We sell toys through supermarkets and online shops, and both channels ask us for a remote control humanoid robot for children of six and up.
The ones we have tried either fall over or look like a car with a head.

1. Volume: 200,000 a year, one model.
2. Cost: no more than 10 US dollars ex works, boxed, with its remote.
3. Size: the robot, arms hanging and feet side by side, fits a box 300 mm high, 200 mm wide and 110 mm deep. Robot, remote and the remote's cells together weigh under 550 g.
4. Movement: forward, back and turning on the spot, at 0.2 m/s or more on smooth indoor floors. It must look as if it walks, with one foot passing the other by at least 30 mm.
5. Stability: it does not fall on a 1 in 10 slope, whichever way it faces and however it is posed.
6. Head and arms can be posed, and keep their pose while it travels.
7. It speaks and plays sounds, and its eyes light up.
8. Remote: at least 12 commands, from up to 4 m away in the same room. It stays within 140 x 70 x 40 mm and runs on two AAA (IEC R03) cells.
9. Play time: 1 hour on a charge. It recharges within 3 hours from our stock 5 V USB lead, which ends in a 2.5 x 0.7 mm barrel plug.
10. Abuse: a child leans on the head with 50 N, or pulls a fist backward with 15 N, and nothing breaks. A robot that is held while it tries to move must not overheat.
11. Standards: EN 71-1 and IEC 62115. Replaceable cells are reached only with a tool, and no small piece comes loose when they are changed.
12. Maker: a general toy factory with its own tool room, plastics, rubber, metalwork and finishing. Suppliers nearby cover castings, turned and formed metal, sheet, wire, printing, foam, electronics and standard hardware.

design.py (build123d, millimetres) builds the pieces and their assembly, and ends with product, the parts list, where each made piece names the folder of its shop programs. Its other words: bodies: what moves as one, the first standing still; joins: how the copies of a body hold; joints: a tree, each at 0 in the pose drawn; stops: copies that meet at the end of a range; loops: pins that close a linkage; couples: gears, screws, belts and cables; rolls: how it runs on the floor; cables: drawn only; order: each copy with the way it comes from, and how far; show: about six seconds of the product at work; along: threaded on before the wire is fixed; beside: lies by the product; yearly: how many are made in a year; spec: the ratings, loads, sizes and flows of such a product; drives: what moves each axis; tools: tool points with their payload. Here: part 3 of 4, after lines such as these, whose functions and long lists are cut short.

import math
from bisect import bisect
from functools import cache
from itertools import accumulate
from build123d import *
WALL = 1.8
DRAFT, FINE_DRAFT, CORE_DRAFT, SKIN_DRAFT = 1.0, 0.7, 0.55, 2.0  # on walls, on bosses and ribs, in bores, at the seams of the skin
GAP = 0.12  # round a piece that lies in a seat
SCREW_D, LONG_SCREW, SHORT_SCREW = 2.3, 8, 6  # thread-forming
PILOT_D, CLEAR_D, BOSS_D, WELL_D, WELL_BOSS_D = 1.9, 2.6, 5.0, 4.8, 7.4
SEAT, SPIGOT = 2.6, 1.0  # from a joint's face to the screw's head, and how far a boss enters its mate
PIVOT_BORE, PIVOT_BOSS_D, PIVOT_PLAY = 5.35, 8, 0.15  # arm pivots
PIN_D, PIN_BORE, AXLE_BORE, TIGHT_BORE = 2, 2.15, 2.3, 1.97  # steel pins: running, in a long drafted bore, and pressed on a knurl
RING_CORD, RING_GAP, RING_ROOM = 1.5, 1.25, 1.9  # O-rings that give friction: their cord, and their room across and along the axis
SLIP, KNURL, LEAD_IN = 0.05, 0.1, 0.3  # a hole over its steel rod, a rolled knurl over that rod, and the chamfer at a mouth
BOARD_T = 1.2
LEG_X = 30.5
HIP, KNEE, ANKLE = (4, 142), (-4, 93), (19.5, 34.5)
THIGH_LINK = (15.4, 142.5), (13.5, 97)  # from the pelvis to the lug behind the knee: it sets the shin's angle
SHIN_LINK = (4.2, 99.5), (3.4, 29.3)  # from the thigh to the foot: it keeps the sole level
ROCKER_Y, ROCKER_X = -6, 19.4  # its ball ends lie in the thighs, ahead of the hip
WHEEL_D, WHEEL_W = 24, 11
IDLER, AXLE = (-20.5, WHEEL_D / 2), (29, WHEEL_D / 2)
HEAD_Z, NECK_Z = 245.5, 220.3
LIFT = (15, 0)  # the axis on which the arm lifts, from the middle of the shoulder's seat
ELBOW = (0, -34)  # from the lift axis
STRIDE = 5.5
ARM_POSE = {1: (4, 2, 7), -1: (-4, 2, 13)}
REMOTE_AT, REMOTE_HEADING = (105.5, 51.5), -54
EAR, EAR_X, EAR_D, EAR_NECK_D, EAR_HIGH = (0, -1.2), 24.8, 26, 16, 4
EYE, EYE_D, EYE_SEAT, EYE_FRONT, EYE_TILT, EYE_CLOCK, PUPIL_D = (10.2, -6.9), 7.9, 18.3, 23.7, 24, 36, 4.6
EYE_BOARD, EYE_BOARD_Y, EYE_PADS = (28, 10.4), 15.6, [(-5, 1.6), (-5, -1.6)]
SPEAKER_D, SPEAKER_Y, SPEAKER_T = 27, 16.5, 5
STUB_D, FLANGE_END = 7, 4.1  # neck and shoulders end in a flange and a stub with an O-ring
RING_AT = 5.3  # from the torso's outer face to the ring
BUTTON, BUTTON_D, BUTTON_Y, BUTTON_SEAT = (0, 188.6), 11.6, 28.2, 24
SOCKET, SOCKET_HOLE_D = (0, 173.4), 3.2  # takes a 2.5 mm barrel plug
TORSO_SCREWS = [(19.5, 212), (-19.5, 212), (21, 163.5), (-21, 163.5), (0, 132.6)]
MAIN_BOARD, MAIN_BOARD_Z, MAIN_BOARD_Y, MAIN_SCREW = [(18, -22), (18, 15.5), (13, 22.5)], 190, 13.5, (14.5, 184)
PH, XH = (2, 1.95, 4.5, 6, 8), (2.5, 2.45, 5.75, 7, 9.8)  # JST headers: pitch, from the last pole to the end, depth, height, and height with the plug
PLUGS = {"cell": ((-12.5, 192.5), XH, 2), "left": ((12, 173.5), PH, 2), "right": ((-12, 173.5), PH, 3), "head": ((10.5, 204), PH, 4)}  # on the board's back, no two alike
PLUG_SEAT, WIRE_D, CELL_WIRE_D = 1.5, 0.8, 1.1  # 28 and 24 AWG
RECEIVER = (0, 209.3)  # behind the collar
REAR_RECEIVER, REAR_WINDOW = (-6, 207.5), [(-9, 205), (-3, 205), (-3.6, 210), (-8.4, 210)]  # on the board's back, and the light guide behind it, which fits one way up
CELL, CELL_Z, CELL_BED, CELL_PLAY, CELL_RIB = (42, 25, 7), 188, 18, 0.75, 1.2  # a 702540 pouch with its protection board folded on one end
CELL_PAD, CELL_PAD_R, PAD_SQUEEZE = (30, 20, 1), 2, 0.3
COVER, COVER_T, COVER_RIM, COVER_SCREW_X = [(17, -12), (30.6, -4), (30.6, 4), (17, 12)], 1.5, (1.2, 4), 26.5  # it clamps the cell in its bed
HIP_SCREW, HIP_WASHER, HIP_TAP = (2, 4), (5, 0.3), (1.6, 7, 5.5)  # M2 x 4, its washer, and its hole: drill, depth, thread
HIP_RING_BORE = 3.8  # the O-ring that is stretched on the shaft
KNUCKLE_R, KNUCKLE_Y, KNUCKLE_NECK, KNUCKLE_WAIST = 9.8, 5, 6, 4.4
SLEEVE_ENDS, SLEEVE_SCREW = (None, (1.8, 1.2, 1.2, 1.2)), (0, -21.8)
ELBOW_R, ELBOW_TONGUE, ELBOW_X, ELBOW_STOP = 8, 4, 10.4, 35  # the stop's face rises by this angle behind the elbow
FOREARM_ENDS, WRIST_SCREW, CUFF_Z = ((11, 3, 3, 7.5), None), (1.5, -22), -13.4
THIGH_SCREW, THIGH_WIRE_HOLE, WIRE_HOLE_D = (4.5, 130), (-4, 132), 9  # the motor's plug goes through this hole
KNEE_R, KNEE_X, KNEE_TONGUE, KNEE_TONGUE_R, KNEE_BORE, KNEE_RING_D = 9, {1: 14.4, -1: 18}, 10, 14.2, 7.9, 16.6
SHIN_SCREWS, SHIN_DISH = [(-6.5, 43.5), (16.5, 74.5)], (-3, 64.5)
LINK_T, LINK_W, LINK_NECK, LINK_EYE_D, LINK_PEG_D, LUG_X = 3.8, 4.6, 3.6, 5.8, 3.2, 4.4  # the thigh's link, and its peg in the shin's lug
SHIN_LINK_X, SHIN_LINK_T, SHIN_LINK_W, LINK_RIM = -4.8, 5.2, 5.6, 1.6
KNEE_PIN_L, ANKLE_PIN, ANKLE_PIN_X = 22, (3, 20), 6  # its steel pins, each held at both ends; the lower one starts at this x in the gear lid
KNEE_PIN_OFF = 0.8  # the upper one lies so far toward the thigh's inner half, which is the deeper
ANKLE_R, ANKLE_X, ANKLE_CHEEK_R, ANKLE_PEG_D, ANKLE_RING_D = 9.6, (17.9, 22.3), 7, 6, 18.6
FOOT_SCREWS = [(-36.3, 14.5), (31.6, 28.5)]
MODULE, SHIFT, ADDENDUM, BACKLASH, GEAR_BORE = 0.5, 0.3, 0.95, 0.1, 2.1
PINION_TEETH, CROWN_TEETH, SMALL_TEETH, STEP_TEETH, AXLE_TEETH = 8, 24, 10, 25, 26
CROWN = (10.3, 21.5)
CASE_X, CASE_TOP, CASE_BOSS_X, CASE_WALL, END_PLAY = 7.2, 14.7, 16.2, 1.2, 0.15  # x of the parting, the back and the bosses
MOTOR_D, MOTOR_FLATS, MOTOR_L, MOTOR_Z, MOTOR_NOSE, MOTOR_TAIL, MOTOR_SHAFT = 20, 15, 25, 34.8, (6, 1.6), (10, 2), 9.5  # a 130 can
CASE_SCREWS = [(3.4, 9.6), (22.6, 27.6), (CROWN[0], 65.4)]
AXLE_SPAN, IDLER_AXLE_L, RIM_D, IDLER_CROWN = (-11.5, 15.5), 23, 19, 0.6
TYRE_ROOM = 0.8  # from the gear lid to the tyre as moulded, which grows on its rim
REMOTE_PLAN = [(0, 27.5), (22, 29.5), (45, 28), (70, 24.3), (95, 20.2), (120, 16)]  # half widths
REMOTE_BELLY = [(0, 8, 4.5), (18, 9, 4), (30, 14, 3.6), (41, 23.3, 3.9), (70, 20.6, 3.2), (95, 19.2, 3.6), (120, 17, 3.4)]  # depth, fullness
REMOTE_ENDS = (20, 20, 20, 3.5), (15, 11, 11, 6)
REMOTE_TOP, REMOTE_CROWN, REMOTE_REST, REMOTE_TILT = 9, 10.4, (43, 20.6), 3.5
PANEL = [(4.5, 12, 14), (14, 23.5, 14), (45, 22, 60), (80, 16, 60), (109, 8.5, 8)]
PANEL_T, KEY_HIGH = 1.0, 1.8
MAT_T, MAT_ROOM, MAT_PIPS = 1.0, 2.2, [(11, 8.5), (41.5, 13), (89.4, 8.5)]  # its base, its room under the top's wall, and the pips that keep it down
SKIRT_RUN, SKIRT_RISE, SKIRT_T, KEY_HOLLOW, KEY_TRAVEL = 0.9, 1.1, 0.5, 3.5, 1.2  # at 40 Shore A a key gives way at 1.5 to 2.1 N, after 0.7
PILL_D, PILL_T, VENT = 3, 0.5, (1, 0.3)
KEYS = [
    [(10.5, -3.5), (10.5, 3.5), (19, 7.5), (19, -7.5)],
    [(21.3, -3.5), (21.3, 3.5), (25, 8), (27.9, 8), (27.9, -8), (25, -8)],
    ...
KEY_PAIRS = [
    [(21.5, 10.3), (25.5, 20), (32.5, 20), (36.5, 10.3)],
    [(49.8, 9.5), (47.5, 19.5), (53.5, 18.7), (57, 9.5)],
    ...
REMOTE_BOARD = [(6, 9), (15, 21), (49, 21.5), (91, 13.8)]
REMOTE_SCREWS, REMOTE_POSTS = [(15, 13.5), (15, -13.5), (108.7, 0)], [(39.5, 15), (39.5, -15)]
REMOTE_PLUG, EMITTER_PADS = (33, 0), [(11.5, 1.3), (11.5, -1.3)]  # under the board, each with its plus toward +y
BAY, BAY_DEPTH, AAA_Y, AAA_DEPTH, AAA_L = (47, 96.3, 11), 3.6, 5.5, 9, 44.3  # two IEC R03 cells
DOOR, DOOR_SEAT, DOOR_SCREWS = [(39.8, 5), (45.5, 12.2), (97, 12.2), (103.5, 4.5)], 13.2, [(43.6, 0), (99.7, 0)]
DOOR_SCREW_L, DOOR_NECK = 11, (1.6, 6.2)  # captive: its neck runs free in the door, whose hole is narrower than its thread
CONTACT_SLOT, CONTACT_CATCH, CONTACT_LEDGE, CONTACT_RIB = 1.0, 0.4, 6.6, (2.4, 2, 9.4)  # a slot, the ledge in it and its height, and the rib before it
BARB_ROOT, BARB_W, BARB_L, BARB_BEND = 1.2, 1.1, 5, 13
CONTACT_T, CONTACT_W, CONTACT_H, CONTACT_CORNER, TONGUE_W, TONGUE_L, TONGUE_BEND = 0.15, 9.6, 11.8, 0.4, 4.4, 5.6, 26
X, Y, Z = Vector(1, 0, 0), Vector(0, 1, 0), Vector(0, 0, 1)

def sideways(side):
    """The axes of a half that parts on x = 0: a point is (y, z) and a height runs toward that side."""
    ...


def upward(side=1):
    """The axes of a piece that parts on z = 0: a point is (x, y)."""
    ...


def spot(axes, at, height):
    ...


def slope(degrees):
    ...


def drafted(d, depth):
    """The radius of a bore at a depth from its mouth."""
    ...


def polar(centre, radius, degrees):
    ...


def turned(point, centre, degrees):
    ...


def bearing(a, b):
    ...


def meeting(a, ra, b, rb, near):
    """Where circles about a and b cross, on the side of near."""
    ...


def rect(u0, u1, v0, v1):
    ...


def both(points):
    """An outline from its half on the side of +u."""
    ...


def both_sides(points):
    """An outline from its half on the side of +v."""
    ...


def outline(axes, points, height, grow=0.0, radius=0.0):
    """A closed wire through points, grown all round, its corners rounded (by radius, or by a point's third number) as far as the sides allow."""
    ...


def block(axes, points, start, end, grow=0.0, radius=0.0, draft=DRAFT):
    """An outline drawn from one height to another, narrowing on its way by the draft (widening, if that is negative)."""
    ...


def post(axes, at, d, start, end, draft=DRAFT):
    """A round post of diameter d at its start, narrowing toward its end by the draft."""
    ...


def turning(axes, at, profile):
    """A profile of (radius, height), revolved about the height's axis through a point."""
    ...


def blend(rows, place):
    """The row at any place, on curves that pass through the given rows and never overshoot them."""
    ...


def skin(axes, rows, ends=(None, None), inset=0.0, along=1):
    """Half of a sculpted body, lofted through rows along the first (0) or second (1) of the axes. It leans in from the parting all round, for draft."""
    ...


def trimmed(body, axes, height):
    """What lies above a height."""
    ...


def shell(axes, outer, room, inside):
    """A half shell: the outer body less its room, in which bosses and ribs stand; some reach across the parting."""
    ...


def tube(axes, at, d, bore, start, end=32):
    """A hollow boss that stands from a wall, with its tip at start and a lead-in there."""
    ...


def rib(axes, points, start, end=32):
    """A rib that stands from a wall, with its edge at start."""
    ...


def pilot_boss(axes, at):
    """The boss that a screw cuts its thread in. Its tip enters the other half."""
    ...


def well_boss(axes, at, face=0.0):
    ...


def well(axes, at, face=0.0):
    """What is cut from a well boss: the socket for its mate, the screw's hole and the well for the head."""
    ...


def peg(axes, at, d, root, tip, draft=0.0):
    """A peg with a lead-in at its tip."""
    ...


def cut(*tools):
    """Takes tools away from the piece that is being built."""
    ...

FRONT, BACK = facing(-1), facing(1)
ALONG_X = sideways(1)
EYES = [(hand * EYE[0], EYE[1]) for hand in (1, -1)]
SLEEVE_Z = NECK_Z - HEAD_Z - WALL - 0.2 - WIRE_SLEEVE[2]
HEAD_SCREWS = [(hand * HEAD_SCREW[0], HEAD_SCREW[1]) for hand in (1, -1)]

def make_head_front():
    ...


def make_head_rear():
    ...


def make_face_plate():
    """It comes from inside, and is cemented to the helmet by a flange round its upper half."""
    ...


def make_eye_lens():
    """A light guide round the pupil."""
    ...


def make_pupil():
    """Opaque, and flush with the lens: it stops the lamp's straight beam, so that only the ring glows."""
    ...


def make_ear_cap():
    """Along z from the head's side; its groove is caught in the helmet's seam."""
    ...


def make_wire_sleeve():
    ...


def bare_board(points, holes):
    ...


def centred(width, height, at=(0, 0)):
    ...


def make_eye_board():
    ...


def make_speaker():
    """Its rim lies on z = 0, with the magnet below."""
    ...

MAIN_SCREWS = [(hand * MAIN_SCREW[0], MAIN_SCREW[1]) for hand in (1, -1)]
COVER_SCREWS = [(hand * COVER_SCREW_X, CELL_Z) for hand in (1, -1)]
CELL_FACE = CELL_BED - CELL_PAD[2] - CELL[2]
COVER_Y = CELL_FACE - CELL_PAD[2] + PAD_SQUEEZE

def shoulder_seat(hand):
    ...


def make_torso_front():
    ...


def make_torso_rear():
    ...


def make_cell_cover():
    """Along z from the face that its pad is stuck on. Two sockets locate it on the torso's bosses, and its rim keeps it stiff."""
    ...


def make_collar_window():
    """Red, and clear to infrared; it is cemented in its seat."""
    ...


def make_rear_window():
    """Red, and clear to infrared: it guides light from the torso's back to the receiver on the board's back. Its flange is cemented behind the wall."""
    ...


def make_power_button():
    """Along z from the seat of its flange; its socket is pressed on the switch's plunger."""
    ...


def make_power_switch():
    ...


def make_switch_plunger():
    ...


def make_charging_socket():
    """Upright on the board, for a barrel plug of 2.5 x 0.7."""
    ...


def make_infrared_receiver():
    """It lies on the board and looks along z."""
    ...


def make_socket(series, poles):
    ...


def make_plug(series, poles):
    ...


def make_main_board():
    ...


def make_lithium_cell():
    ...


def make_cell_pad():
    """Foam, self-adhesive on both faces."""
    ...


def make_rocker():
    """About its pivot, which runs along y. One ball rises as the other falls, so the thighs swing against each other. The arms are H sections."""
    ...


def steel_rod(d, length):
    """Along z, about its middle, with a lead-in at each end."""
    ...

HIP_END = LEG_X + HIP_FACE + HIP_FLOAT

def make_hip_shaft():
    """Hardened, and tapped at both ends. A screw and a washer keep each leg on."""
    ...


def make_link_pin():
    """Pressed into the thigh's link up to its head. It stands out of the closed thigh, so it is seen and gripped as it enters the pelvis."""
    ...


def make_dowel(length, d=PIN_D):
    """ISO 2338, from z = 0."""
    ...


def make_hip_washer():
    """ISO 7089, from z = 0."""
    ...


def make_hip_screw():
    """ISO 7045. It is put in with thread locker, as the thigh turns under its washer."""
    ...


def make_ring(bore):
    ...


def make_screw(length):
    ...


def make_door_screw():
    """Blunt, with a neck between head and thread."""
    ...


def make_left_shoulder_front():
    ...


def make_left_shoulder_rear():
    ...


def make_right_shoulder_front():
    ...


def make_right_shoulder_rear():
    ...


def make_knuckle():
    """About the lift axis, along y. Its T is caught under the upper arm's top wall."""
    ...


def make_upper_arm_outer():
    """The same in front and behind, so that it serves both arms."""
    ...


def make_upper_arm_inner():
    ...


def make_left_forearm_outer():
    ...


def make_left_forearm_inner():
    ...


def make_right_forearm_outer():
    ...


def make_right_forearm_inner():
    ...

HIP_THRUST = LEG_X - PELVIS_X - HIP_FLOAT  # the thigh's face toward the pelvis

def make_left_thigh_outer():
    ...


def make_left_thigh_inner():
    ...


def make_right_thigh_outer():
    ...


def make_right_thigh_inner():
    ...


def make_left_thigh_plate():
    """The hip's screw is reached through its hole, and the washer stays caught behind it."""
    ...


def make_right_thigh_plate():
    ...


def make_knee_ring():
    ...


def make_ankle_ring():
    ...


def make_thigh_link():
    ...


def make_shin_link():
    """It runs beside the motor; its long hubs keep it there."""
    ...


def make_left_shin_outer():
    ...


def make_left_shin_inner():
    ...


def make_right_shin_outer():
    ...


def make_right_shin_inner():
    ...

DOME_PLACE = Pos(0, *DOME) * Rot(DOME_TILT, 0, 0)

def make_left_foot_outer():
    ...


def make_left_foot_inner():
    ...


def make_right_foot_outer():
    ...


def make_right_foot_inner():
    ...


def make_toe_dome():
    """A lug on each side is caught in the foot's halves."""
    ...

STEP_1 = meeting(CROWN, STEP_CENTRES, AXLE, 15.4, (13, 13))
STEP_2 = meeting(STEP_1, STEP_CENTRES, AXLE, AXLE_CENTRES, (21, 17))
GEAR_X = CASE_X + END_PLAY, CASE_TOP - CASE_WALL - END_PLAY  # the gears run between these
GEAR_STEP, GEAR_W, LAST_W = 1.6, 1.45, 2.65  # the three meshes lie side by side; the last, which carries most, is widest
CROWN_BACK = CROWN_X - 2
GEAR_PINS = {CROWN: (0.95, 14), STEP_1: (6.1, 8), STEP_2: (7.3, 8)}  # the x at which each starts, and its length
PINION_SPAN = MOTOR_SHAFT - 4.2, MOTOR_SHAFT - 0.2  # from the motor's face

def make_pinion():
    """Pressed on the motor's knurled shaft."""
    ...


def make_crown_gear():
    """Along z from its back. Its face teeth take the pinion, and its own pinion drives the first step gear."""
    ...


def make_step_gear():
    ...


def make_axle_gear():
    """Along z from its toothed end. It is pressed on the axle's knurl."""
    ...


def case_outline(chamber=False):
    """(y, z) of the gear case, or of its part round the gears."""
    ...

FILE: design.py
def motor_seat():
    """What the two halves close on: the can's nose and tail; and the slots for its tags."""
    low, high = MOTOR_Z - 0.05, MOTOR_Z + MOTOR_L + 0.05
    nose, tail = MOTOR_NOSE[0] / 2 + 0.05, MOTOR_TAIL[0] / 2 + 0.05
    seats = [post(upward(), (CASE_X, CROWN[0]), 2 * nose, low - 2, low + 1, 0), turning(upward(), (CASE_X, CROWN[0]), [(0, high - 1), (tail, high - 1), (tail, high + MOTOR_TAIL[1]), (1, high + MOTOR_TAIL[1] + 0.1), (0, high + MOTOR_TAIL[1] + 0.1)])]
    return seats + [block(upward(), centred(2.4, 2.6, (CASE_X, CROWN[0] + s * 7.5)), high - 1, high + 5, draft=0) for s in (1, -1)]


def motor_bay(axes, start, end):
    return block(axes, centred(MOTOR_D + 0.2, MOTOR_L + 0.1, (CROWN[0], MOTOR_Z + MOTOR_L / 2)), start, end, draft=0.5)


def gear_chamber():
    return block(ALONG_X, case_outline(True), CASE_X, CASE_TOP - CASE_WALL, -CASE_WALL + 0.1, 1, FINE_DRAFT)


def pin_seats():
    """The gears' pins lie in blind holes, shut in between case and lid."""
    return [post(ALONG_X, at, PIN_D + 0.05, start - 0.05, start + length + 0.05, 0) for at, (start, length) in GEAR_PINS.items()]


def case_pilot(at):
    return post(ALONG_X, at, PILOT_D, CASE_X, CASE_BOSS_X, CORE_DRAFT)


@cache
def make_gear_case():
    """The half with the gears' pins. Two of its bosses sit in cups in the foot."""
    with BuildPart() as case:
        add(block(ALONG_X, case_outline(), CASE_X, CASE_TOP, 0, 1, FINE_DRAFT))
        cut(gear_chamber(), motor_bay(ALONG_X, CASE_X, CASE_TOP), *motor_seat())
        cut(*(block(ALONG_X, centred(6, 22, (CROWN[0] + s * 10.5, MOTOR_Z + MOTOR_L - 4)), CASE_TOP - 2.5, 16, draft=-DRAFT) for s in (1, -1)))  # clear of the shin
        add(post(ALONG_X, STEP_1, 4, CASE_TOP - 0.5, CASE_TOP - CASE_WALL - GEAR_STEP))
        for at in CASE_SCREWS:
            add(post(ALONG_X, at, BOSS_D + 0.1, CASE_X, CASE_BOSS_X if at == CASE_SCREWS[0] else CASE_TOP - 0.6, FINE_DRAFT))
            cut(case_pilot(at))
        for at in (*GEAR_PINS, AXLE):
            add(post(ALONG_X, at, BOSS_D if at == AXLE else 4.2, CASE_TOP - 0.5, CASE_BOSS_X))
        cut(*pin_seats(), post(ALONG_X, AXLE, PIN_BORE, CASE_X, CASE_BOSS_X, 0))
    return case.part


LID_X = CASE_X - MOTOR_FLATS / 2 - 0.05  # the lid's floor bears on the can's flat


def lid_tub(w=0.0):
    """The lid's deep part, round the crown gear and the motor."""
    y, z = CROWN
    points = [(y - 7.9, z - 8.3, 7.9), (y + 8.1, z - 8.3, 8), (y + 8.1, z + 4, 2), *case_outline()[4:8], (y - 7.9, z + 1, 2)]
    return block(sideways(-1), points, -CASE_X, CASE_WALL - LID_X - w, -w, 1, FINE_DRAFT)


def ankle_pin_seat():
    """The shin's link turns on a pin that stands in this blind hole, so that it is located before the shin and the foot are closed."""
    r, face = (ANKLE_PIN[0] + SLIP) / 2, LID_X - CASE_WALL - 0.02
    return turning(ALONG_X, SHIN_LINK[1], [(0, face), (r + LEAD_IN, face), (r, face + LEAD_IN), (r, ANKLE_PIN_X), (0, ANKLE_PIN_X)])


def lid_hollows():
    axes = sideways(-1)
    crown = post(axes, CROWN, MODULE * CROWN_TEETH + 2.4, -CASE_X, -LID_X, FINE_DRAFT)
    pinion = [(CROWN[0] + y, z) for y, z in both([(6.5, CROWN[1] + 2), (6.8, CROWN[1] + 5.2), (MOTOR_D / 2, CROWN[1] + 8.4), (MOTOR_D / 2, MOTOR_Z - 1.3)])]
    return [crown, block(axes, pinion, -CASE_X, -LID_X, radius=1, draft=FINE_DRAFT), motor_bay(axes, -CASE_X, -LID_X)]


@cache
def make_gear_lid():
    axes, face = sideways(-1), CASE_WALL - CASE_X
    with BuildPart() as lid:
        add(block(axes, case_outline(), -CASE_X, face, 0.06, 1, FINE_DRAFT))
        add([lid_tub(-0.02), post(axes, STEP_1, 4.2, face, face + 1.1)])
        cut(post(axes, AXLE, WHEEL_D + 2 * TYRE_ROOM, face, 5, -FINE_DRAFT))  # room for the tyre
        for at in CASE_SCREWS:
            cut(post(axes, at, WELL_D + 2.3 if at == CASE_SCREWS[0] else WELL_D, face, 5, -FINE_DRAFT))
            add(post(axes, at, BOSS_D + 0.3, -CASE_X, face))
            cut(post(axes, at, CLEAR_D, -CASE_X, face, 0))
        cut(*lid_hollows(), *motor_seat())
        add(post(axes, CROWN, 4.4, 0.3 - LID_X, END_PLAY - CROWN_BACK))
        add(post(axes, STEP_2, 4, -CASE_X, -CASE_X - GEAR_STEP))
        add(post(axes, SHIN_LINK[1], ANKLE_PIN[0] + 3, 0.3 - LID_X, -CASE_X, FINE_DRAFT))
        cut(*pin_seats(), ankle_pin_seat(), post(axes, AXLE, PIN_D + 0.4, -CASE_TOP, face + 0.01, 0))
    return lid.part


@cache
def make_motor():
    """Along z from its front face, with its flats toward x and two solder tags at the tail."""
    with BuildPart() as motor:
        with BuildSketch():
            Circle(MOTOR_D / 2)
            Rectangle(MOTOR_FLATS, MOTOR_D, mode=Mode.INTERSECT)
        extrude(amount=-MOTOR_L)
        add(post(upward(), (0, 0), MOTOR_NOSE[0], 0, MOTOR_NOSE[1], 0))
        add(post(upward(), (0, 0), MOTOR_TAIL[0], -MOTOR_L, -MOTOR_L - MOTOR_TAIL[1], 0))
        for s in (1, -1):
            add(block(upward(), centred(0.4, 1.8, (0, s * 7.5)), -MOTOR_L, -MOTOR_L - 4.5, draft=0))
        cut(post(upward(), (0, 0), PIN_D + 0.06, -MOTOR_L, MOTOR_NOSE[1], 0))
    return motor.part


@cache
def make_motor_shaft():
    with BuildPart() as shaft:
        add(peg(upward(), (0, 0), PIN_D, 0.1 - MOTOR_L, MOTOR_SHAFT))
    return shaft.part


@cache
def make_axle():
    """Knurled under the wheel and the gear."""
    return steel_rod(PIN_D, AXLE_SPAN[1] - AXLE_SPAN[0])


@cache
def make_idler_axle():
    """Knurled under the wheel only, so that both ends run smooth."""
    return steel_rod(PIN_D, IDLER_AXLE_L)


def rim_profile(r):
    half = WHEEL_W / 2
    return [(r - 0.08, -half), (r, -1.2), (r + 0.6, -0.8), (r + 0.62, 0), (r + 0.6, 0.8), (r, 1.2), (r - 0.08, half)]


def spoked(tread, r):
    """A wheel about z: a tread, a rim of inner radius r, a web, and a hub that is pressed on the axle's knurl."""
    half = WHEEL_W / 2
    side = [(r, half), (r - 0.15, 0.7), (2.6, 0.7), (2.5, half), (TIGHT_BORE / 2 + 0.3, half), (TIGHT_BORE / 2, half - 0.3)]
    with BuildPart() as wheel:
        with BuildSketch(Plane.XZ):
            with BuildLine():
                add(tread)
                Polyline(tread @ 1, *side, *((x, -z) for x, z in reversed(side)), tread @ 0)
            make_face()
        revolve(axis=Axis.Z)
    return wheel.part


@cache
def make_wheel():
    """The ridge on its rim keeps the tyre on."""
    return spoked(Wire.make_polygon(rim_profile(RIM_D / 2), close=False), RIM_D / 2 - 1.3)


@cache
def make_idler_wheel():
    """Bare acetal, crowned: it slides sideways in a turn, with a third of the driven tyre's grip."""
    r, half = WHEEL_D / 2, WHEEL_W / 2
    return spoked(Edge.make_three_point_arc((r - IDLER_CROWN, -half), (r, 0), (r - IDLER_CROWN, half)), r - IDLER_CROWN - 1.4)


@cache
def make_tyre():
    """Its bore is smaller than the rim, over which it is stretched."""
    r, half = WHEEL_D / 2, WHEEL_W / 2
    with BuildPart() as tyre:
        add(turning(upward(), (0, 0), rim_profile(RIM_D / 2 - 0.25) + [(r, half), (r, -half)]))
        fillet([e for e in tyre.edges().filter_by(GeomType.CIRCLE) if e.radius > r - 0.01], 1)
    return tyre.part


# ================================================================ remote
UP, DOWN = upward(1), upward(-1)
ALL_KEYS = KEYS + [[(x, s * y) for x, y in key] for key in KEY_PAIRS for s in (1, -1)]
PANEL_Z = REMOTE_TOP - PANEL_T
MAT_Z = PANEL_Z - WALL - MAT_ROOM  # the mat lies on the board, under the top's wall
PILL_Z = MAT_Z + KEY_TRAVEL
MAT_MIDDLE = Vector(49, 0, PILL_Z + PILL_T)  # the mat's own origin
SKIRT_LEAN = math.degrees(math.atan2(SKIRT_RUN, SKIRT_RISE))
REMOTE_BOARD_Z = MAT_Z - BOARD_T
LED_X = 2.9  # the back of the emitter's flange


def middle(points):
    return sum(p[0] for p in points) / len(points), sum(p[1] for p in points) / len(points)


def rest_plane(w=0.0):
    """The flat that the remote lies on."""
    return Plane((REMOTE_REST[0], 0, w - REMOTE_REST[1]), z_dir=(slope(REMOTE_TILT), 0, -1))


@cache
def remote_skin(side, w=0.0):
    rows = []
    for x in range(0, REMOTE_PLAN[-1][0] + 1, 4):
        half, (_, depth, n) = blend(REMOTE_PLAN, x)[1], blend(REMOTE_BELLY, x)
        rows.append((x, -half, half, *((REMOTE_CROWN, 4.6, 4.6) if side > 0 else (depth, n, n))))
    ends = [(*end[:3], min(end[3], 4.5) if side > 0 else end[3]) for end in REMOTE_ENDS]
    return skin(upward(side), rows, ends, w, along=0)


@cache
def remote_body(side, w=0.0):
    with BuildPart() as body:
        if side > 0:
            add(trimmed(remote_skin(1, w), DOWN, w - REMOTE_TOP))
            cut(block(UP, both_sides(PANEL), PANEL_Z - w, 12, w + GAP, 1, -DRAFT))
        else:
            add(remote_skin(-1, w).split(rest_plane(w), Keep.BOTTOM))
            cut(block(DOWN, both_sides(DOOR), DOOR_SEAT - w, 25, w + GAP, 2, -FINE_DRAFT))
            cut(block(DOWN, rect(BAY[0], BAY[1], -BAY[2], BAY[2]), BAY_DEPTH - w, 25, w, draft=-FINE_DRAFT))
    return body.part


def key_holes(grow):
    return [block(UP, key, MAT_Z + MAT_ROOM - 0.1, REMOTE_TOP + 1, grow, 2, 0) for key in ALL_KEYS]


def emitter_hole():
    return post(ALONG_X, (0, 0), 3.1, -1, LED_X - 1, 0)


def emitter_rib(axes):
    """It stands behind the emitter's flange, just clear of the leads."""
    return rib(axes, rect(LED_X + 0.1, LED_X + 1.2, -3, 3), 0.5)


@cache
def make_remote_top():
    inside = [pilot_boss(UP, at) for at in REMOTE_SCREWS] + [emitter_rib(UP)]
    with BuildPart() as top:
        add(shell(UP, remote_body(1), remote_body(1, WALL), inside))
        cut(*key_holes(0.35), emitter_hole())
    return top.part


@cache
def make_key_panel():
    with BuildPart() as panel:
        add(block(UP, both_sides(PANEL), PANEL_Z, REMOTE_TOP, 0, 1))
        cut(*key_holes(0.25))
    return panel.part


def tail_slots():
    """The two single contacts' solder tails go through the bay's floor."""
    return [block(DOWN, rect(BAY[0], BAY[0] + 1.1, s * AAA_Y - 1.3, s * AAA_Y + 1.3), BAY_DEPTH - WALL - 0.1, BAY_DEPTH + 0.1, draft=0) for s in (1, -1)]


DOOR_FLOOR = DOOR_SEAT + 1.3  # under the screws' heads
DOOR_BOSS = DOOR_FLOOR - DOOR_SCREW_L - 0.5
CONTACT_EDGE = AAA_Y + CONTACT_W / 2
CONTACT_WEB = 2 * (AAA_Y - CONTACT_W / 2) - 0.3  # between the two single contacts


def door_pilots():
    """Each is opened out over the screw's neck, so that the thread comes free before it reaches the door."""
    thread, r = DOOR_FLOOR - DOOR_NECK[1] + 0.2, CLEAR_D / 2
    steps = [(0, DOOR_SEAT + 0.1), (r + 0.05, DOOR_SEAT + 0.1), (r, thread + 0.3), (PILOT_D / 2, thread), (drafted(PILOT_D, thread - DOOR_BOSS), DOOR_BOSS - 0.1), (0, DOOR_BOSS - 0.1)]
    return [turning(DOWN, at, steps) for at in DOOR_SCREWS]


def contact_grips():
    """(x of the bay's end, the way into the bay, from y, to y) of each place where a rib lies over a contact's barb."""
    (start, end, half), wide = BAY, CONTACT_RIB[1]
    outer = [(x, way, s * (half - wide), s * (half + 0.3)) for x, way in ((start, 1), (end, -1)) for s in (1, -1)]
    return outer + [(start, 1, s * (wide + 0.3), s * (CONTACT_WEB / 2 + 0.1)) for s in (1, -1)]


def barb_windows():
    """The core reaches through the bay's floor, and leaves a ledge behind each rib for a barb to snap under."""
    deep = CONTACT_SLOT + CONTACT_CATCH + 0.06
    return [block(DOWN, rect(x - way * 0.25, x + way * deep, a - math.copysign(0.15, b - a), b), BAY_DEPTH - WALL - 0.1, BAY_DEPTH + CONTACT_LEDGE, draft=CORE_DRAFT) for x, way, a, b in contact_grips()]


def pole_marks():
    """Sunk in the bay's floor: each cell's plus and minus."""
    bars = [(BAY[0] + 7, AAA_Y), (BAY[1] - 7, -AAA_Y)], [(BAY[0] + 7, -AAA_Y), (BAY[1] - 7, AAA_Y)]
    sizes = [((4, 1), at) for at in bars[0] + bars[1]] + [((1, 4), at) for at in bars[0]]
    return [block(DOWN, centred(*size, at), BAY_DEPTH + 0.1, BAY_DEPTH - 0.3, draft=0) for size, at in sizes]


@cache
def make_remote_bottom():
    (start, _, half), (reach, wide, high) = BAY, CONTACT_RIB
    inside = [well_boss(DOWN, at) for at in REMOTE_SCREWS] + [emitter_rib(DOWN)]
    inside += [post(DOWN, at, BOSS_D + 0.2, DOOR_BOSS, DOOR_SEAT, -FINE_DRAFT) for at in DOOR_SCREWS]
    inside += [tube(DOWN, at, 5.4, 3.2, -REMOTE_BOARD_Z) for at in REMOTE_POSTS]  # the board lies on these, and on three ribs over the bay
    inside += [rib(DOWN, centred(1.1, 2 * half, (x, 0)), -REMOTE_BOARD_Z, BAY_DEPTH - 0.5) for x in (56, 71, 86)]
    ribs = [rect(x + way * (CONTACT_SLOT - 0.09), x + way * (reach + 0.05), a, b + math.copysign(0.4, b)) for x, way, a, b in contact_grips()[:4]]
    ribs += [rect(start + CONTACT_SLOT - 0.09, start + reach + 0.05, -wide - 0.3, wide + 0.3), rect(start - 0.5, start + reach - 0.5, -CONTACT_WEB / 2, CONTACT_WEB / 2)]
    with BuildPart() as bottom:
        add(shell(DOWN, remote_body(-1), remote_body(-1, WALL), inside))
        add([block(DOWN, points, BAY_DEPTH - 0.5, BAY_DEPTH + high, draft=CORE_DRAFT) for points in ribs])  # the contacts slide in behind these
        cut(*(well(DOWN, at) for at in REMOTE_SCREWS), emitter_hole(), *tail_slots(), *door_pilots(), *barb_windows(), *pole_marks())
    return bottom.part


def door_hollow():
    room = block(DOWN, both_sides(DOOR), DOOR_SEAT, 25, -1.3, 2).split(rest_plane(1.4), Keep.BOTTOM)
    return room - [post(DOWN, at, WELL_D + 2, DOOR_SEAT - 1, 25, -FINE_DRAFT) for at in DOOR_SCREWS]


def door_holes():
    return [turning(DOWN, at, [(0, DOOR_SEAT), (PILOT_D / 2, DOOR_SEAT), (PILOT_D / 2, DOOR_FLOOR), (WELL_D / 2, DOOR_FLOOR), (WELL_D / 2 + 0.15, 25), (0, 25)]) for at in DOOR_SCREWS]


@cache
def make_cell_door():
    """Screwed shut, as a toy's must be. Each screw forms its way through it once, and then stays with it. Two ribs keep the cells down."""
    with BuildPart() as door:
        add(block(DOWN, both_sides(DOOR), DOOR_SEAT, 25, 0, 2).split(rest_plane(0.1), Keep.BOTTOM))
        cut(door_hollow() - [rib(DOWN, centred(1, 30, (x, 0)), AAA_DEPTH + 5.4) for x in (58, 82)], *door_holes())
    return door.part


def key_hollow(key):
    """Up through the base, along the skirt, and on inside the key's wall."""
    foot = SKIRT_RUN - SKIRT_T / math.cos(math.radians(SKIRT_LEAN))
    levels = [(0, foot), (MAT_T, foot), (MAT_T + (foot + SKIRT_T) / slope(SKIRT_LEAN), -SKIRT_T), (KEY_HOLLOW, -SKIRT_T)]
    return Solid.make_loft([outline(UP, key, MAT_Z + height, grow, 2) for height, grow in levels], ruled=True)


def key_vents():
    """Channels across the mat's underside let the air out from under each key."""
    return [block(UP, centred(VENT[0], 60, (x, 0)), MAT_Z, MAT_Z + VENT[1], draft=0) for x in (15, 25, 32, 43, 53, 63, 73, 83)]


@cache
def make_key_mat():
    """Each key is hollow and stands on a sloping skirt, which buckles inward with a click; a stem in it carries the pill."""
    top = MAT_Z + MAT_T + SKIRT_RISE
    with BuildPart() as mat:
        add(block(UP, both_sides(REMOTE_BOARD), MAT_Z, MAT_Z + MAT_T, 0.3, 2, 0))
        add([post(UP, at, 2.4, MAT_Z + MAT_T, MAT_Z + MAT_ROOM, 5) for at in both_sides(MAT_PIPS)])
        keys = []
        for key in ALL_KEYS:
            with BuildPart(mode=Mode.PRIVATE) as cap:
                add(block(UP, key, top, REMOTE_TOP + KEY_HIGH, 0, 2, 0))
                fillet(cap.edges().group_by(Axis.Z)[-1], 0.6)
            keys += [block(UP, key, MAT_Z + MAT_T, top, SKIRT_RUN, 2, SKIRT_LEAN), cap.part]
        add(keys)
        cut(*(key_hollow(key) - post(UP, middle(key), PILL_D, PILL_Z + PILL_T, MAT_Z + KEY_HOLLOW + 1, 0) for key in ALL_KEYS))
        cut(*key_vents(), *(post(UP, at, BOSS_D + 0.4, 0, 10, 0) for at in REMOTE_SCREWS[:2]))
    with BuildPart() as centred_mat, Locations(-MAT_MIDDLE):
        add(mat.part)
    return centred_mat.part


@cache
def make_key_pill():
    """Carbon-filled silicone, from z = 0. It is laid in the mat's mould, and bridges its key's comb on the board."""
    with BuildPart() as pill:
        Cylinder(PILL_D / 2, PILL_T, align=(Align.CENTER, Align.CENTER, Align.MIN))
    return pill.part


@cache
def make_remote_socket():
    """JST PH, two poles, with a solder tab at each end."""
    with BuildPart() as socket:
        add(make_socket(PH, 2))
        add(block(UP, centred(7.95, 5), 0, PLUG_SEAT - 0.1, draft=0))
    return socket.part


REMOTE_BOARD_HOLES = [(at, BOSS_D + 0.3) for at in REMOTE_SCREWS[:2]]


@cache
def make_remote_board():
    return bare_board(both_sides(REMOTE_BOARD), REMOTE_BOARD_HOLES)


TONGUE_ROOT, TONGUE_R, TONGUE_SLIT, TAIL = CONTACT_H - 1.8, 0.8, 0.3, (1.8, 3.5)


def contact_lances(places):
    """(root, the way it points along x, y, width, length, bend) of the tongues and barbs; x runs from the bay's floor toward the door."""
    edge = max(places) + (CONTACT_W - BARB_W) / 2
    return [(TONGUE_ROOT, -1, y, TONGUE_W, TONGUE_L, TONGUE_BEND) for y in places] + [(BARB_ROOT, 1, s * edge, BARB_W, BARB_L, BARB_BEND) for s in (1, -1)]


def lance_window(root, way, y, width, length, bend):
    """The opening round a tongue or a barb."""
    return rect(root, root + way * (length + 0.8), y - width / 2 - TONGUE_SLIT, y + width / 2 + TONGUE_SLIT)


def contact_outline(tail):
    if not tail:
        return centred(CONTACT_H, 2 * CONTACT_EDGE, (CONTACT_H / 2, 0))
    return both_sides([(-TAIL[1], TAIL[0] / 2), (0, TAIL[0] / 2), (0, CONTACT_W / 2), (CONTACT_H, CONTACT_W / 2)])


def contact(places, tail):
    """A plate on z = 0. A sprung tongue for each cell is rooted near the door, so that the cell slides in over it;
    a barb at each edge points toward the door, takes up the slot's play and snaps under its ledge."""
    with BuildPart() as plate:
        add(block(UP, contact_outline(tail), 0, CONTACT_T, radius=CONTACT_CORNER, draft=0))
        for lance in contact_lances(places):
            root, way, y, width, length, bend = lance
            arcs = [[polar((root, CONTACT_T + TONGUE_R), r, way * bend * f - 90) for f in (0, 0.5, 1)] for r in (TONGUE_R + CONTACT_T, TONGUE_R)]
            tips = [polar(arc[2], length, 90 - way * (90 - bend)) for arc in arcs]
            cut(block(UP, lance_window(*lance), -1, 1, draft=0))
            with BuildSketch(Plane.XZ.offset(-y)):
                with BuildLine():
                    for arc in arcs:
                        ThreePointArc(*arc)
                    Polyline(arcs[0][2], *tips, arcs[1][2])
                    Line(arcs[0][0], arcs[1][0])
                make_face()
            extrude(amount=width / 2, both=True)
    return plate.part


@cache
def make_cell_contact():
    return contact([0], True)

@cache
def make_bridge_contact():
    return contact([AAA_Y, -AAA_Y], False)


@cache
def make_aaa_cell():
    with BuildPart() as cell:
        add(turning(UP, (0, 0), [(0, 0), (4.75, 0), (5.15, 0.5), (5.15, 42.6), (4.75, 43.1), (1.85, 43.1), (1.85, AAA_L), (0, AAA_L)]))
    return cell.part


@cache
def make_emitter():
    """A 3 mm lamp, with its flange on z = 0."""
    with BuildPart() as lamp:
        Cylinder(1.9, 1, align=(Align.CENTER, Align.CENTER, Align.MIN))
        Cylinder(1.5, 3.66, align=(Align.CENTER, Align.CENTER, Align.MIN))
        add(Solid.make_sphere(1.5, Plane.XY.offset(3.66), 0, 90))
        for x in (1.27, -1.27):
            add(block(UP, centred(0.5, 0.5, (x, 0)), 0, -4, draft=0))
    return lamp.part


HANDS = {1: "left", -1: "right"}


def about_x(centre, degrees):
    return Pos(0, *centre) * Rot(degrees, 0, 0) * Pos(0, -centre[0], -centre[1])


def leg_angles(hip):
    """How far the thigh, shin, foot and the two links stand turned, with the hip at an angle (+ is back)."""
    def turn(a, b, new_a, new_b):
        return (bearing(new_a, new_b) - bearing(a, b) + 180) % 360 - 180

    (top, lug), (pin, heel) = THIGH_LINK, SHIN_LINK
    knee, new_pin = turned(KNEE, HIP, hip), turned(pin, HIP, hip)
    new_lug = meeting(knee, math.dist(KNEE, lug), top, math.dist(top, lug), (knee[0] + 20, knee[1]))
    shin = turn(KNEE, lug, knee, new_lug)
    ankle = polar(knee, math.dist(KNEE, ANKLE), bearing(KNEE, ANKLE) + shin)
    new_heel = meeting(ankle, math.dist(ANKLE, heel), new_pin, math.dist(pin, heel), (ankle[0] - 20, ankle[1]))
    return {"thigh": hip, "shin": shin, "foot": turn(ANKLE, heel, ankle, new_heel), "thigh link": turn(top, lug, top, new_lug), "shin link": turn(pin, heel, new_pin, new_heel)}


def leg_places(hand, base=Pos()):
    a, leg = leg_angles(hand * STRIDE), base * Pos(hand * LEG_X, 0, 0)
    thigh = leg * about_x(HIP, a["thigh"])
    shin = thigh * about_x(KNEE, a["shin"] - a["thigh"])
    return {
        "thigh": thigh,
        "shin": shin,
        "foot": shin * about_x(ANKLE, a["foot"] - a["shin"]),
        "thigh link": leg * about_x(THIGH_LINK[0], a["thigh link"]),
        "shin link": thigh * about_x(SHIN_LINK[0], a["shin link"] - a["thigh"]) * Pos(SHIN_LINK_X, 0, 0),
    }


def arm_places(hand):
    swing, lift, bend = ARM_POSE[hand]
    shoulder = TORSO * shoulder_seat(hand) * Rot(-swing, 0, 0)
    upper = shoulder * Pos(hand * LIFT[0], 0, LIFT[1]) * Rot(0, -hand * lift, 0)
    return {"shoulder": shoulder, "upper arm": upper, "forearm": upper * Pos(0, *ELBOW) * Rot(-bend, 0, 0)}


def point(place, *at):
    return [round(v, 4) for v in (place * Pos(*at)).position]


def way(place, *along):
    return [round(v, 6) for v in (place * Pos(*along)).position - place.position]


def on(axes, at, height, turn=0.0):
    """The place of a piece whose z runs along the height's axis, turned from the first axis toward the second."""
    return Plane(spot(axes, at, height), x_dir=spot(axes, polar((0, 0), 1, turn), 0), z_dir=axes[2]).location


def meshing(centre, count, driver, driver_count, driver_turn):
    """The turn at which a gear's gap faces its driver's tooth."""
    return bearing(centre, driver) + 180 / count - (driver_turn - bearing(driver, centre)) * driver_count / count


TORSO = Pos(0, 0, WHEEL_D / 2 - min(point(leg_places(hand)["foot"], 0, *at)[2] for hand in HANDS for at in (IDLER, AXLE)))
HEAD = TORSO * Pos(0, 0, HEAD_Z)
LINKS = {hand: leg_places(hand, TORSO) | arm_places(hand) for hand in HANDS}
LEFT, RIGHT = LINKS[1], LINKS[-1]
FEET = [LEFT["foot"], RIGHT["foot"]]
ROCKER = TORSO * Pos(0, ROCKER_Y, HIP[1]) * Rot(0, math.degrees(math.asin((HIP[0] - ROCKER_Y) * slope(STRIDE) / ROCKER_X)), 0)
REMOTE = Pos(*REMOTE_AT, 0) * Rot(0, 0, REMOTE_HEADING) * Pos(REMOTE_REST[0], 0, 0) * Rot(0, REMOTE_TILT, 0) * Pos(-REMOTE_REST[0], 0, REMOTE_REST[1])
CROWN_TURN = 90 - 180 / CROWN_TEETH
STEP_1_TURN = meshing(STEP_1, STEP_TEETH, CROWN, SMALL_TEETH, CROWN_TURN)
STEP_2_TURN = meshing(STEP_2, STEP_TEETH, STEP_1, SMALL_TEETH, STEP_1_TURN)
AXLE_TURN = meshing(AXLE, AXLE_TEETH, STEP_2, SMALL_TEETH, STEP_2_TURN)
MOTOR = Pos(CASE_X, CROWN[0], MOTOR_Z) * Rot(0, 180, 0)
WHEELS, IDLERS = ([foot * on(ALONG_X, at, 0) for foot in FEET] for at in (AXLE, IDLER))
EYE_PLACES = [HEAD * on(FRONT, at, EYE_SEAT, turn) for at, turn in zip(EYES, (-EYE_CLOCK, 180 + EYE_CLOCK))]
PLUG_PLACES = {name: TORSO * on(BACK, at, BOARD_T - MAIN_BOARD_Y) for name, (at, *_) in PLUGS.items()} | {"remote": REMOTE * on(DOWN, REMOTE_PLUG, -REMOTE_BOARD_Z, 90)}
BOARD = TORSO * on(FRONT, (0, MAIN_BOARD_Z), MAIN_BOARD_Y - BOARD_T)
BAY_GAP = (BAY[1] - BAY[0] - AAA_L) / 2


def inner(hand):
    """The axes of a limb's inner half."""
    return sideways(-hand)


def in_bay(x, y, way):
    """The place of a contact against an end of the bay, its tongues pointing that way along x."""
    return REMOTE * Plane((x + way * 0.05, y, -BAY_DEPTH), x_dir=-Z, z_dir=X * way).location


if __name__ == "__main__":
    screw, short_screw = make_screw(LONG_SCREW), make_screw(SHORT_SCREW)
    assembly = Compound(children=[
        TORSO * make_torso_rear(),  # Torso rear-1
        TORSO * make_torso_front(),  # Torso front-1
        TORSO * make_collar_window(),  # Collar window-1
        TORSO * make_rear_window(),  # Rear window-1
        *[TORSO * on(BACK, at, SEAT) * screw for at in TORSO_SCREWS],  # Torso screw
        BOARD * make_main_board(),  # Main board-1
        *[TORSO * on(BACK, at, BOARD_T - MAIN_BOARD_Y) * short_screw for at in MAIN_SCREWS],  # Board screw
        TORSO * on(FRONT, BUTTON, MAIN_BOARD_Y) * make_power_switch(),  # Power switch-1
        TORSO * on(FRONT, BUTTON, MAIN_BOARD_Y) * make_switch_plunger(),  # Switch plunger-1
        TORSO * on(FRONT, BUTTON, BUTTON_SEAT) * make_power_button(),  # Power button-1
        TORSO * on(FRONT, SOCKET, MAIN_BOARD_Y) * make_charging_socket(),  # Charging socket-1
        TORSO * on(FRONT, RECEIVER, MAIN_BOARD_Y) * make_infrared_receiver(),  # Infrared receiver-1
        TORSO * on(BACK, REAR_RECEIVER, BOARD_T - MAIN_BOARD_Y) * make_infrared_receiver(),  # Infrared receiver-2
        PLUG_PLACES["cell"] * make_socket(*PLUGS["cell"][1:]),  # Cell socket-1
        PLUG_PLACES["cell"] * make_plug(*PLUGS["cell"][1:]),  # Cell plug-1
        PLUG_PLACES["left"] * make_socket(*PLUGS["left"][1:]),  # Board socket-1
        PLUG_PLACES["left"] * make_plug(*PLUGS["left"][1:]),  # Plug-1
        PLUG_PLACES["right"] * make_socket(*PLUGS["right"][1:]),  # Right leg socket-1
        PLUG_PLACES["right"] * make_plug(*PLUGS["right"][1:]),  # Right leg plug-1
        PLUG_PLACES["head"] * make_socket(*PLUGS["head"][1:]),  # Head socket-1
        PLUG_PLACES["head"] * make_plug(*PLUGS["head"][1:]),  # Head plug-1
        *[TORSO * on(FRONT, (0, CELL_Z), -y) * make_cell_pad() for y in (CELL_BED, CELL_FACE)],  # Cell pad
        TORSO * on(FRONT, (0, CELL_Z), CELL_PAD[2] - CELL_BED) * make_lithium_cell(),  # Lithium cell-1
        TORSO * on(FRONT, (0, CELL_Z), -COVER_Y) * make_cell_cover(),  # Cell cover-1
        *[TORSO * on(FRONT, at, COVER_T - COVER_Y) * short_screw for at in COVER_SCREWS],  # Cover screw
        TORSO * on(ALONG_X, HIP, 0) * make_hip_shaft(),  # Hip shaft-1
        *[LINKS[hand]["thigh link"] * on(sideways(hand), THIGH_LINK[0], LINK_T / 2) * make_link_pin() for hand in HANDS],  # Link pin
        *[TORSO * on(sideways(hand), HIP, HIP_END) * make_hip_washer() for hand in HANDS],  # Hip washer
        *[TORSO * on(sideways(hand), HIP, HIP_END + HIP_WASHER[1]) * make_hip_screw() for hand in HANDS],  # Hip screw
        *[LINKS[hand]["thigh"] * on(inner(hand), HIP, HIP_THRUST - RING_ROOM / 2) * make_ring(HIP_RING_BORE) for hand in HANDS],  # Hip ring
        ROCKER * make_rocker(),  # Rocker-1
        HEAD * make_head_front(),  # Head front-1
        HEAD * make_head_rear(),  # Head rear-1
        HEAD * make_face_plate(),  # Face plate-1
        *[eye * make_eye_lens() for eye in EYE_PLACES],  # Eye lens
        *[eye * make_pupil() for eye in EYE_PLACES],  # Pupil
        HEAD * on(FRONT, (0, EYE[1]), EYE_BOARD_Y - BOARD_T) * make_eye_board(),  # Eye board-1
        HEAD * on(BACK, (0, EYE[1]), BOARD_T - EYE_BOARD_Y) * short_screw,  # Board screw-3
        *[HEAD * on(sideways(hand), EAR, EAR_X) * make_ear_cap() for hand in HANDS],  # Ear cap
        HEAD * on(BACK, (0, 0), SPEAKER_Y) * make_speaker(),  # Speaker-1
        HEAD * Pos(0, 0, SLEEVE_Z) * make_wire_sleeve(),  # Wire sleeve-1
        *[HEAD * on(BACK, at, SEAT) * screw for at in HEAD_SCREWS],  # Head screw
        *[LINKS[hand]["shoulder"] * on(sideways(hand), (0, 0), -RING_AT) * make_ring(STUB_D) for hand in HANDS],  # Friction ring
        TORSO * Pos(0, 0, NECK_Z - RING_AT) * make_ring(STUB_D),  # Friction ring-3
        LEFT["shoulder"] * make_left_shoulder_front(),  # Left shoulder front-1
        LEFT["shoulder"] * make_left_shoulder_rear(),  # Left shoulder rear-1
        RIGHT["shoulder"] * make_right_shoulder_front(),  # Right shoulder front-1
        RIGHT["shoulder"] * make_right_shoulder_rear(),  # Right shoulder rear-1
        *[LINKS[hand]["shoulder"] * on(BACK, (hand * LIFT[0], LIFT[1]), KNUCKLE_Y + SEAT) * screw for hand in HANDS],  # Shoulder screw
        *[LINKS[hand]["upper arm"] * make_knuckle() for hand in HANDS],  # Knuckle
        *[LINKS[hand]["upper arm"] * on(FRONT, (0, 0), KNUCKLE_Y - PIVOT_PLAY - RING_ROOM / 2) * make_ring(BOSS_D) for hand in HANDS],  # Lift ring
        *[LINKS[hand]["upper arm"] * on(sideways(hand), ELBOW, ELBOW_TONGUE - PIVOT_PLAY - RING_ROOM / 2) * make_ring(BOSS_D) for hand in HANDS],  # Elbow ring
        *[LINKS[hand]["upper arm"] * Rot(0, 0, 90 - 90 * hand) * make_upper_arm_outer() for hand in HANDS],  # Upper arm outer
        *[LINKS[hand]["upper arm"] * Rot(0, 0, 90 - 90 * hand) * make_upper_arm_inner() for hand in HANDS],  # Upper arm inner
        *[LINKS[hand]["upper arm"] * on(inner(hand), SLEEVE_SCREW, SEAT) * screw for hand in HANDS],  # Upper arm screw
        LEFT["forearm"] * make_left_forearm_outer(),  # Left forearm outer-1
        LEFT["forearm"] * make_left_forearm_inner(),  # Left forearm inner-1
        RIGHT["forearm"] * make_right_forearm_outer(),  # Right forearm outer-1
        RIGHT["forearm"] * make_right_forearm_inner(),  # Right forearm inner-1
        *[LINKS[hand]["forearm"] * on(inner(hand), at, face + SEAT) * screw for hand in HANDS for at, face in (((0, 0), ELBOW_TONGUE), (WRIST_SCREW, 0))],  # Forearm screw
        LEFT["thigh"] * make_left_thigh_outer(),  # Left thigh outer-1
        LEFT["thigh"] * make_left_thigh_inner(),  # Left thigh inner-1
        LEFT["thigh"] * make_left_thigh_plate(),  # Left thigh plate-1
        RIGHT["thigh"] * make_right_thigh_outer(),  # Right thigh outer-1
        RIGHT["thigh"] * make_right_thigh_inner(),  # Right thigh inner-1
        RIGHT["thigh"] * make_right_thigh_plate(),  # Right thigh plate-1
        *[LINKS[hand]["thigh"] * on(inner(hand), at, SEAT) * screw for hand in HANDS for at in (THIGH_SCREW, KNEE)],  # Thigh screw
        *[LINKS[hand]["thigh"] * on(sideways(hand), KNEE, KNEE_X[1]) * make_knee_ring() for hand in HANDS],  # Knee ring
        *[LINKS[hand]["thigh"] * on(sideways(hand), SHIN_LINK[0], -KNEE_PIN_L / 2 - KNEE_PIN_OFF) * make_dowel(KNEE_PIN_L) for hand in HANDS],  # Knee pin
        *[LINKS[hand]["thigh link"] * make_thigh_link() for hand in HANDS],  # Thigh link
        *[LINKS[hand]["shin link"] * make_shin_link() for hand in HANDS],  # Shin link
        LEFT["shin"] * make_left_shin_outer(),  # Left shin outer-1
        LEFT["shin"] * make_left_shin_inner(),  # Left shin inner-1
        RIGHT["shin"] * make_right_shin_outer(),  # Right shin outer-1
        RIGHT["shin"] * make_right_shin_inner(),  # Right shin inner-1
        *[LINKS[hand]["shin"] * on(inner(hand), at, SEAT) * screw for hand in HANDS for at in SHIN_SCREWS],  # Shin screw
        LEFT["foot"] * make_left_foot_outer(),  # Left foot outer-1
        LEFT["foot"] * make_left_foot_inner(),  # Left foot inner-1
        RIGHT["foot"] * make_right_foot_outer(),  # Right foot outer-1
        RIGHT["foot"] * make_right_foot_inner(),  # Right foot inner-1
        *[LINKS[hand]["foot"] * on(inner(hand), at, SEAT) * screw for hand in HANDS for at in FOOT_SCREWS],  # Foot screw
        *[LINKS[hand]["foot"] * on(sideways(hand), ANKLE, ANKLE_X[1]) * make_ankle_ring() for hand in HANDS],  # Ankle ring
        *[foot * DOME_PLACE * make_toe_dome() for foot in FEET],  # Toe dome
        *[foot * make_gear_case() for foot in FEET],  # Gear case
        *[foot * make_gear_lid() for foot in FEET],  # Gear lid
        *[foot * on(sideways(-1), at, CASE_WALL - CASE_X) * short_screw for foot in FEET for at in CASE_SCREWS],  # Case screw
        *[foot * on(sideways(-1), SHIN_LINK[1], -ANKLE_PIN_X) * make_dowel(*ANKLE_PIN[::-1]) for foot in FEET],  # Ankle pin
        *[foot * MOTOR * make_motor() for foot in FEET],  # Motor
        *[foot * MOTOR * make_motor_shaft() for foot in FEET],  # Motor shaft
        *[foot * MOTOR * Pos(0, 0, PINION_SPAN[0]) * make_pinion() for foot in FEET],  # Pinion
        *[foot * on(ALONG_X, CROWN, GEAR_PINS[CROWN][0]) * make_dowel(GEAR_PINS[CROWN][1]) for foot in FEET],  # Crown pin
        *[foot * on(ALONG_X, at, GEAR_PINS[at][0]) * make_dowel(GEAR_PINS[at][1]) for foot in FEET for at in (STEP_1, STEP_2)],  # Gear pin
        *[foot * on(ALONG_X, CROWN, CROWN_BACK, CROWN_TURN) * make_crown_gear() for foot in FEET],  # Crown gear
        *[foot * place * make_step_gear() for foot in FEET for place in (on(ALONG_X, STEP_1, GEAR_X[0], STEP_1_TURN), on(ALONG_X, STEP_2, GEAR_X[0] + GEAR_STEP, STEP_2_TURN))],  # Step gear
        *[foot * on(sideways(-1), AXLE, -GEAR_X[1], AXLE_TURN) * make_axle_gear() for foot in FEET],  # Axle gear
        *[wheel * Pos(0, 0, sum(AXLE_SPAN) / 2) * make_axle() for wheel in WHEELS],  # Axle
        *[idler * make_idler_axle() for idler in IDLERS],  # Idler axle
        *[idler * make_idler_wheel() for idler in IDLERS],  # Idler wheel
        *[wheel * make_wheel() for wheel in WHEELS],  # Wheel
        *[wheel * make_tyre() for wheel in WHEELS],  # Tyre
        REMOTE * make_remote_top(),  # Remote top-1
        REMOTE * make_remote_bottom(),  # Remote bottom-1
        REMOTE * make_key_panel(),  # Key panel-1
        REMOTE * Pos(MAT_MIDDLE) * make_key_mat(),  # Key mat-1
        *[REMOTE * Pos(*middle(key), PILL_Z) * make_key_pill() for key in ALL_KEYS],  # Key pill
        REMOTE * Pos(0, 0, REMOTE_BOARD_Z) * make_remote_board(),  # Remote board-1
        PLUG_PLACES["remote"] * make_remote_socket(),  # Remote socket-1
        PLUG_PLACES["remote"] * make_plug(PH, 2),  # Plug-2
        REMOTE * on(sideways(-1), (0, 0), -LED_X) * make_emitter(),  # Emitter-1
        *[REMOTE * on(DOWN, at, SEAT) * screw for at in REMOTE_SCREWS],  # Remote screw
        *[in_bay(BAY[0], y, 1) * make_cell_contact() for y in (AAA_Y, -AAA_Y)],  # Cell contact
        in_bay(BAY[1], 0, -1) * make_bridge_contact(),  # Bridge contact-1
        *[REMOTE * on(sideways(s), (-s * AAA_Y, -AAA_DEPTH), start + BAY_GAP) * make_aaa_cell() for s, start in ((-1, -BAY[1]), (1, BAY[0]))],  # AAA cell
        REMOTE * make_cell_door(),  # Cell door-1
        *[REMOTE * on(DOWN, at, DOOR_FLOOR) * make_door_screw() for at in DOOR_SCREWS],  # Door screw
    ])


# ================================================================ the product
def copies(name, *numbers):
    return [f"{name}-{n}" for n in numbers or (1,)]


def own(name, hand, each=1):
    """The copies of a piece that belong to the left or the right limb."""
    return copies(name, *range(1 + each * (hand < 0), 1 + each + each * (hand < 0)))


def handed(hand, name):
    return f"{HANDS[hand].capitalize()} {name}-1"


def made(material, finish, *names, **more):
    return {name: {"folder": name.lower().replace(" ", "_"), "material": material, "finish": finish, **more} for name in names}


def connector(name, grams):
    return {"bought": name, "finish": "#f2efe4 plastic", "material": "PA6", "grams": grams}


WHITE, RED = "#f4f3f1 plastic", "#d0141a plastic"
MOTOR_NAME, SWITCH_NAME = "DC motor 130 with knurled shaft, 3.7 V 2 W", "self-locking push switch 5.8 x 5.8, 30 V 0.1 A"
pieces = {
    **made("ABS", WHITE, "Torso front", "Torso rear", "Head front", "Head rear", "Face plate", "Knuckle", "Upper arm outer", "Upper arm inner"),
    **made("ABS", WHITE, *(f"{side} {limb} {half}" for side in ("Left", "Right") for limb in ("forearm", "thigh", "shin", "foot") for half in ("outer", "inner"))),
    **made("ABS", RED, *(f"{side} {name}" for side in ("Left", "Right") for name in ("shoulder front", "shoulder rear", "thigh plate")), "Ear cap", "Toe dome", "Knee ring", "Ankle ring"),
    **made("PC", "#c8141a plastic", "Collar window", "Rear window"),
    **made("PC", "#78bde8 plastic", "Eye lens"),
    **made("ABS", "#c4c6ca paint", "Power button"),
    **made("ABS", "#d8d8d2 plastic", "Gear case", "Gear lid", "Cell cover"),
    **made("ABS", "black plastic", "Wheel", "Pupil"),
    **made("acetal (POM)", "black plastic", "Idler wheel"),
    **made("rubber NR", "black rubber", "Tyre"),
    **made("acetal (POM)", "#efeee6 plastic", "Rocker", "Thigh link", "Shin link", "Crown gear", "Step gear", "Axle gear"),
    **made("PA6", "#e8e2cc plastic", "Pinion"),
    **made("bolt steel 23MnB4", "nickel", "Hip shaft", "Link pin"),
    **made("cold-heading steel C10C", "nickel", "Axle", "Idler axle"),
    **made("FR4", "green", "Main board", "Eye board", "Remote board"),
    **made("foam", "dark grey foam", "Cell pad"),
    **made("ABS", "#f0eee6 plastic", "Remote top", "Remote bottom", "Key panel", "Cell door"),
    **made("silicone", "#a9aba8 plastic", "Key mat"),
    **made("stainless spring steel 301", "nickel", "Cell contact", "Bridge contact", flexible=True),
    **{f"{name} screw": {"bought": f"TAPPING {SCREW_D}x{LONG_SCREW}"} for name in ("Torso", "Head", "Shoulder", "Upper arm", "Forearm", "Thigh", "Shin", "Foot", "Remote")},
    **{f"{name} screw": {"bought": f"TAPPING {SCREW_D}x{SHORT_SCREW}"} for name in ("Board", "Case", "Cover")},
    "Door screw": {
        "bought": f"captive thread-forming screw {SCREW_D} x {DOOR_SCREW_L}, pan head, necked to {DOOR_NECK[0]}", "finish": "zinc steel", "material": "steel", "grams": 0.4,
        "threads": [{"male": True, "d": SCREW_D, "pitch": -0.8, "from": [0, 0, -DOOR_NECK[1]], "to": [0, 0, -DOOR_SCREW_L]}],
    },
    "Key pill": {"bought": f"conductive carbon pill {PILL_D} x {PILL_T}, under 100 ohm", "finish": "black rubber", "material": "silicone", "grams": 0.008},
    "Ankle pin": {"bought": f"ISO2338 {ANKLE_PIN[0]}x{ANKLE_PIN[1]}"},
    "Knee pin": {"bought": f"ISO2338 {PIN_D}x{KNEE_PIN_L}"},
    "Crown pin": {"bought": f"ISO2338 {PIN_D}x{GEAR_PINS[CROWN][1]}"},
    "Gear pin": {"bought": f"ISO2338 {PIN_D}x{GEAR_PINS[STEP_1][1]}"},
    "Hip screw": {"bought": f"ISO7045 M{HIP_SCREW[0]}x{HIP_SCREW[1]}"},
    "Hip washer": {"bought": f"ISO7089 M{HIP_SCREW[0]}"},
    **{f"{name} ring": {"bought": f"ORING {BOSS_D:g}x{RING_CORD}"} for name in ("Lift", "Elbow")},
    "Friction ring": {"bought": f"ORING {STUB_D}x{RING_CORD}"},
    "Hip ring": {"bought": f"ORING {HIP_RING_BORE}x{RING_CORD}"},
    "AAA cell": {"bought": "CELL AAA"},
    "Emitter": {"bought": "infrared LED 3 mm, 940 nm, 1.3 V 100 mA", "finish": "clear", "material": "PC", "grams": 0.15},
    "Motor": {"bought": MOTOR_NAME, "finish": "zinc steel", "material": "steel", "grams": 16},
    "Motor shaft": {"bought": MOTOR_NAME, "finish": "steel", "material": "steel", "grams": 0.9},
    "Power switch": {"bought": SWITCH_NAME, "finish": "black plastic", "material": "PA6", "grams": 0.35},
    "Switch plunger": {"bought": SWITCH_NAME, "finish": "blue plastic", "material": "acetal (POM)", "grams": 0.05},
    "Charging socket": {"bought": "DC socket 2.5 x 0.7, upright, 5 V 1 A", "finish": "black plastic", "material": "PA6", "grams": 0.5},
    "Infrared receiver": {"bought": "infrared receiver module 38 kHz, 2.5 to 5.5 V", "finish": "black plastic", "material": "PC", "grams": 0.2},
    "Cell socket": connector("header JST B2B-XH-A, 2 poles, 3 A", 0.3),
    "Cell plug": connector("plug JST XHP-2 with crimp contacts, 2 poles, 3 A", 0.25),
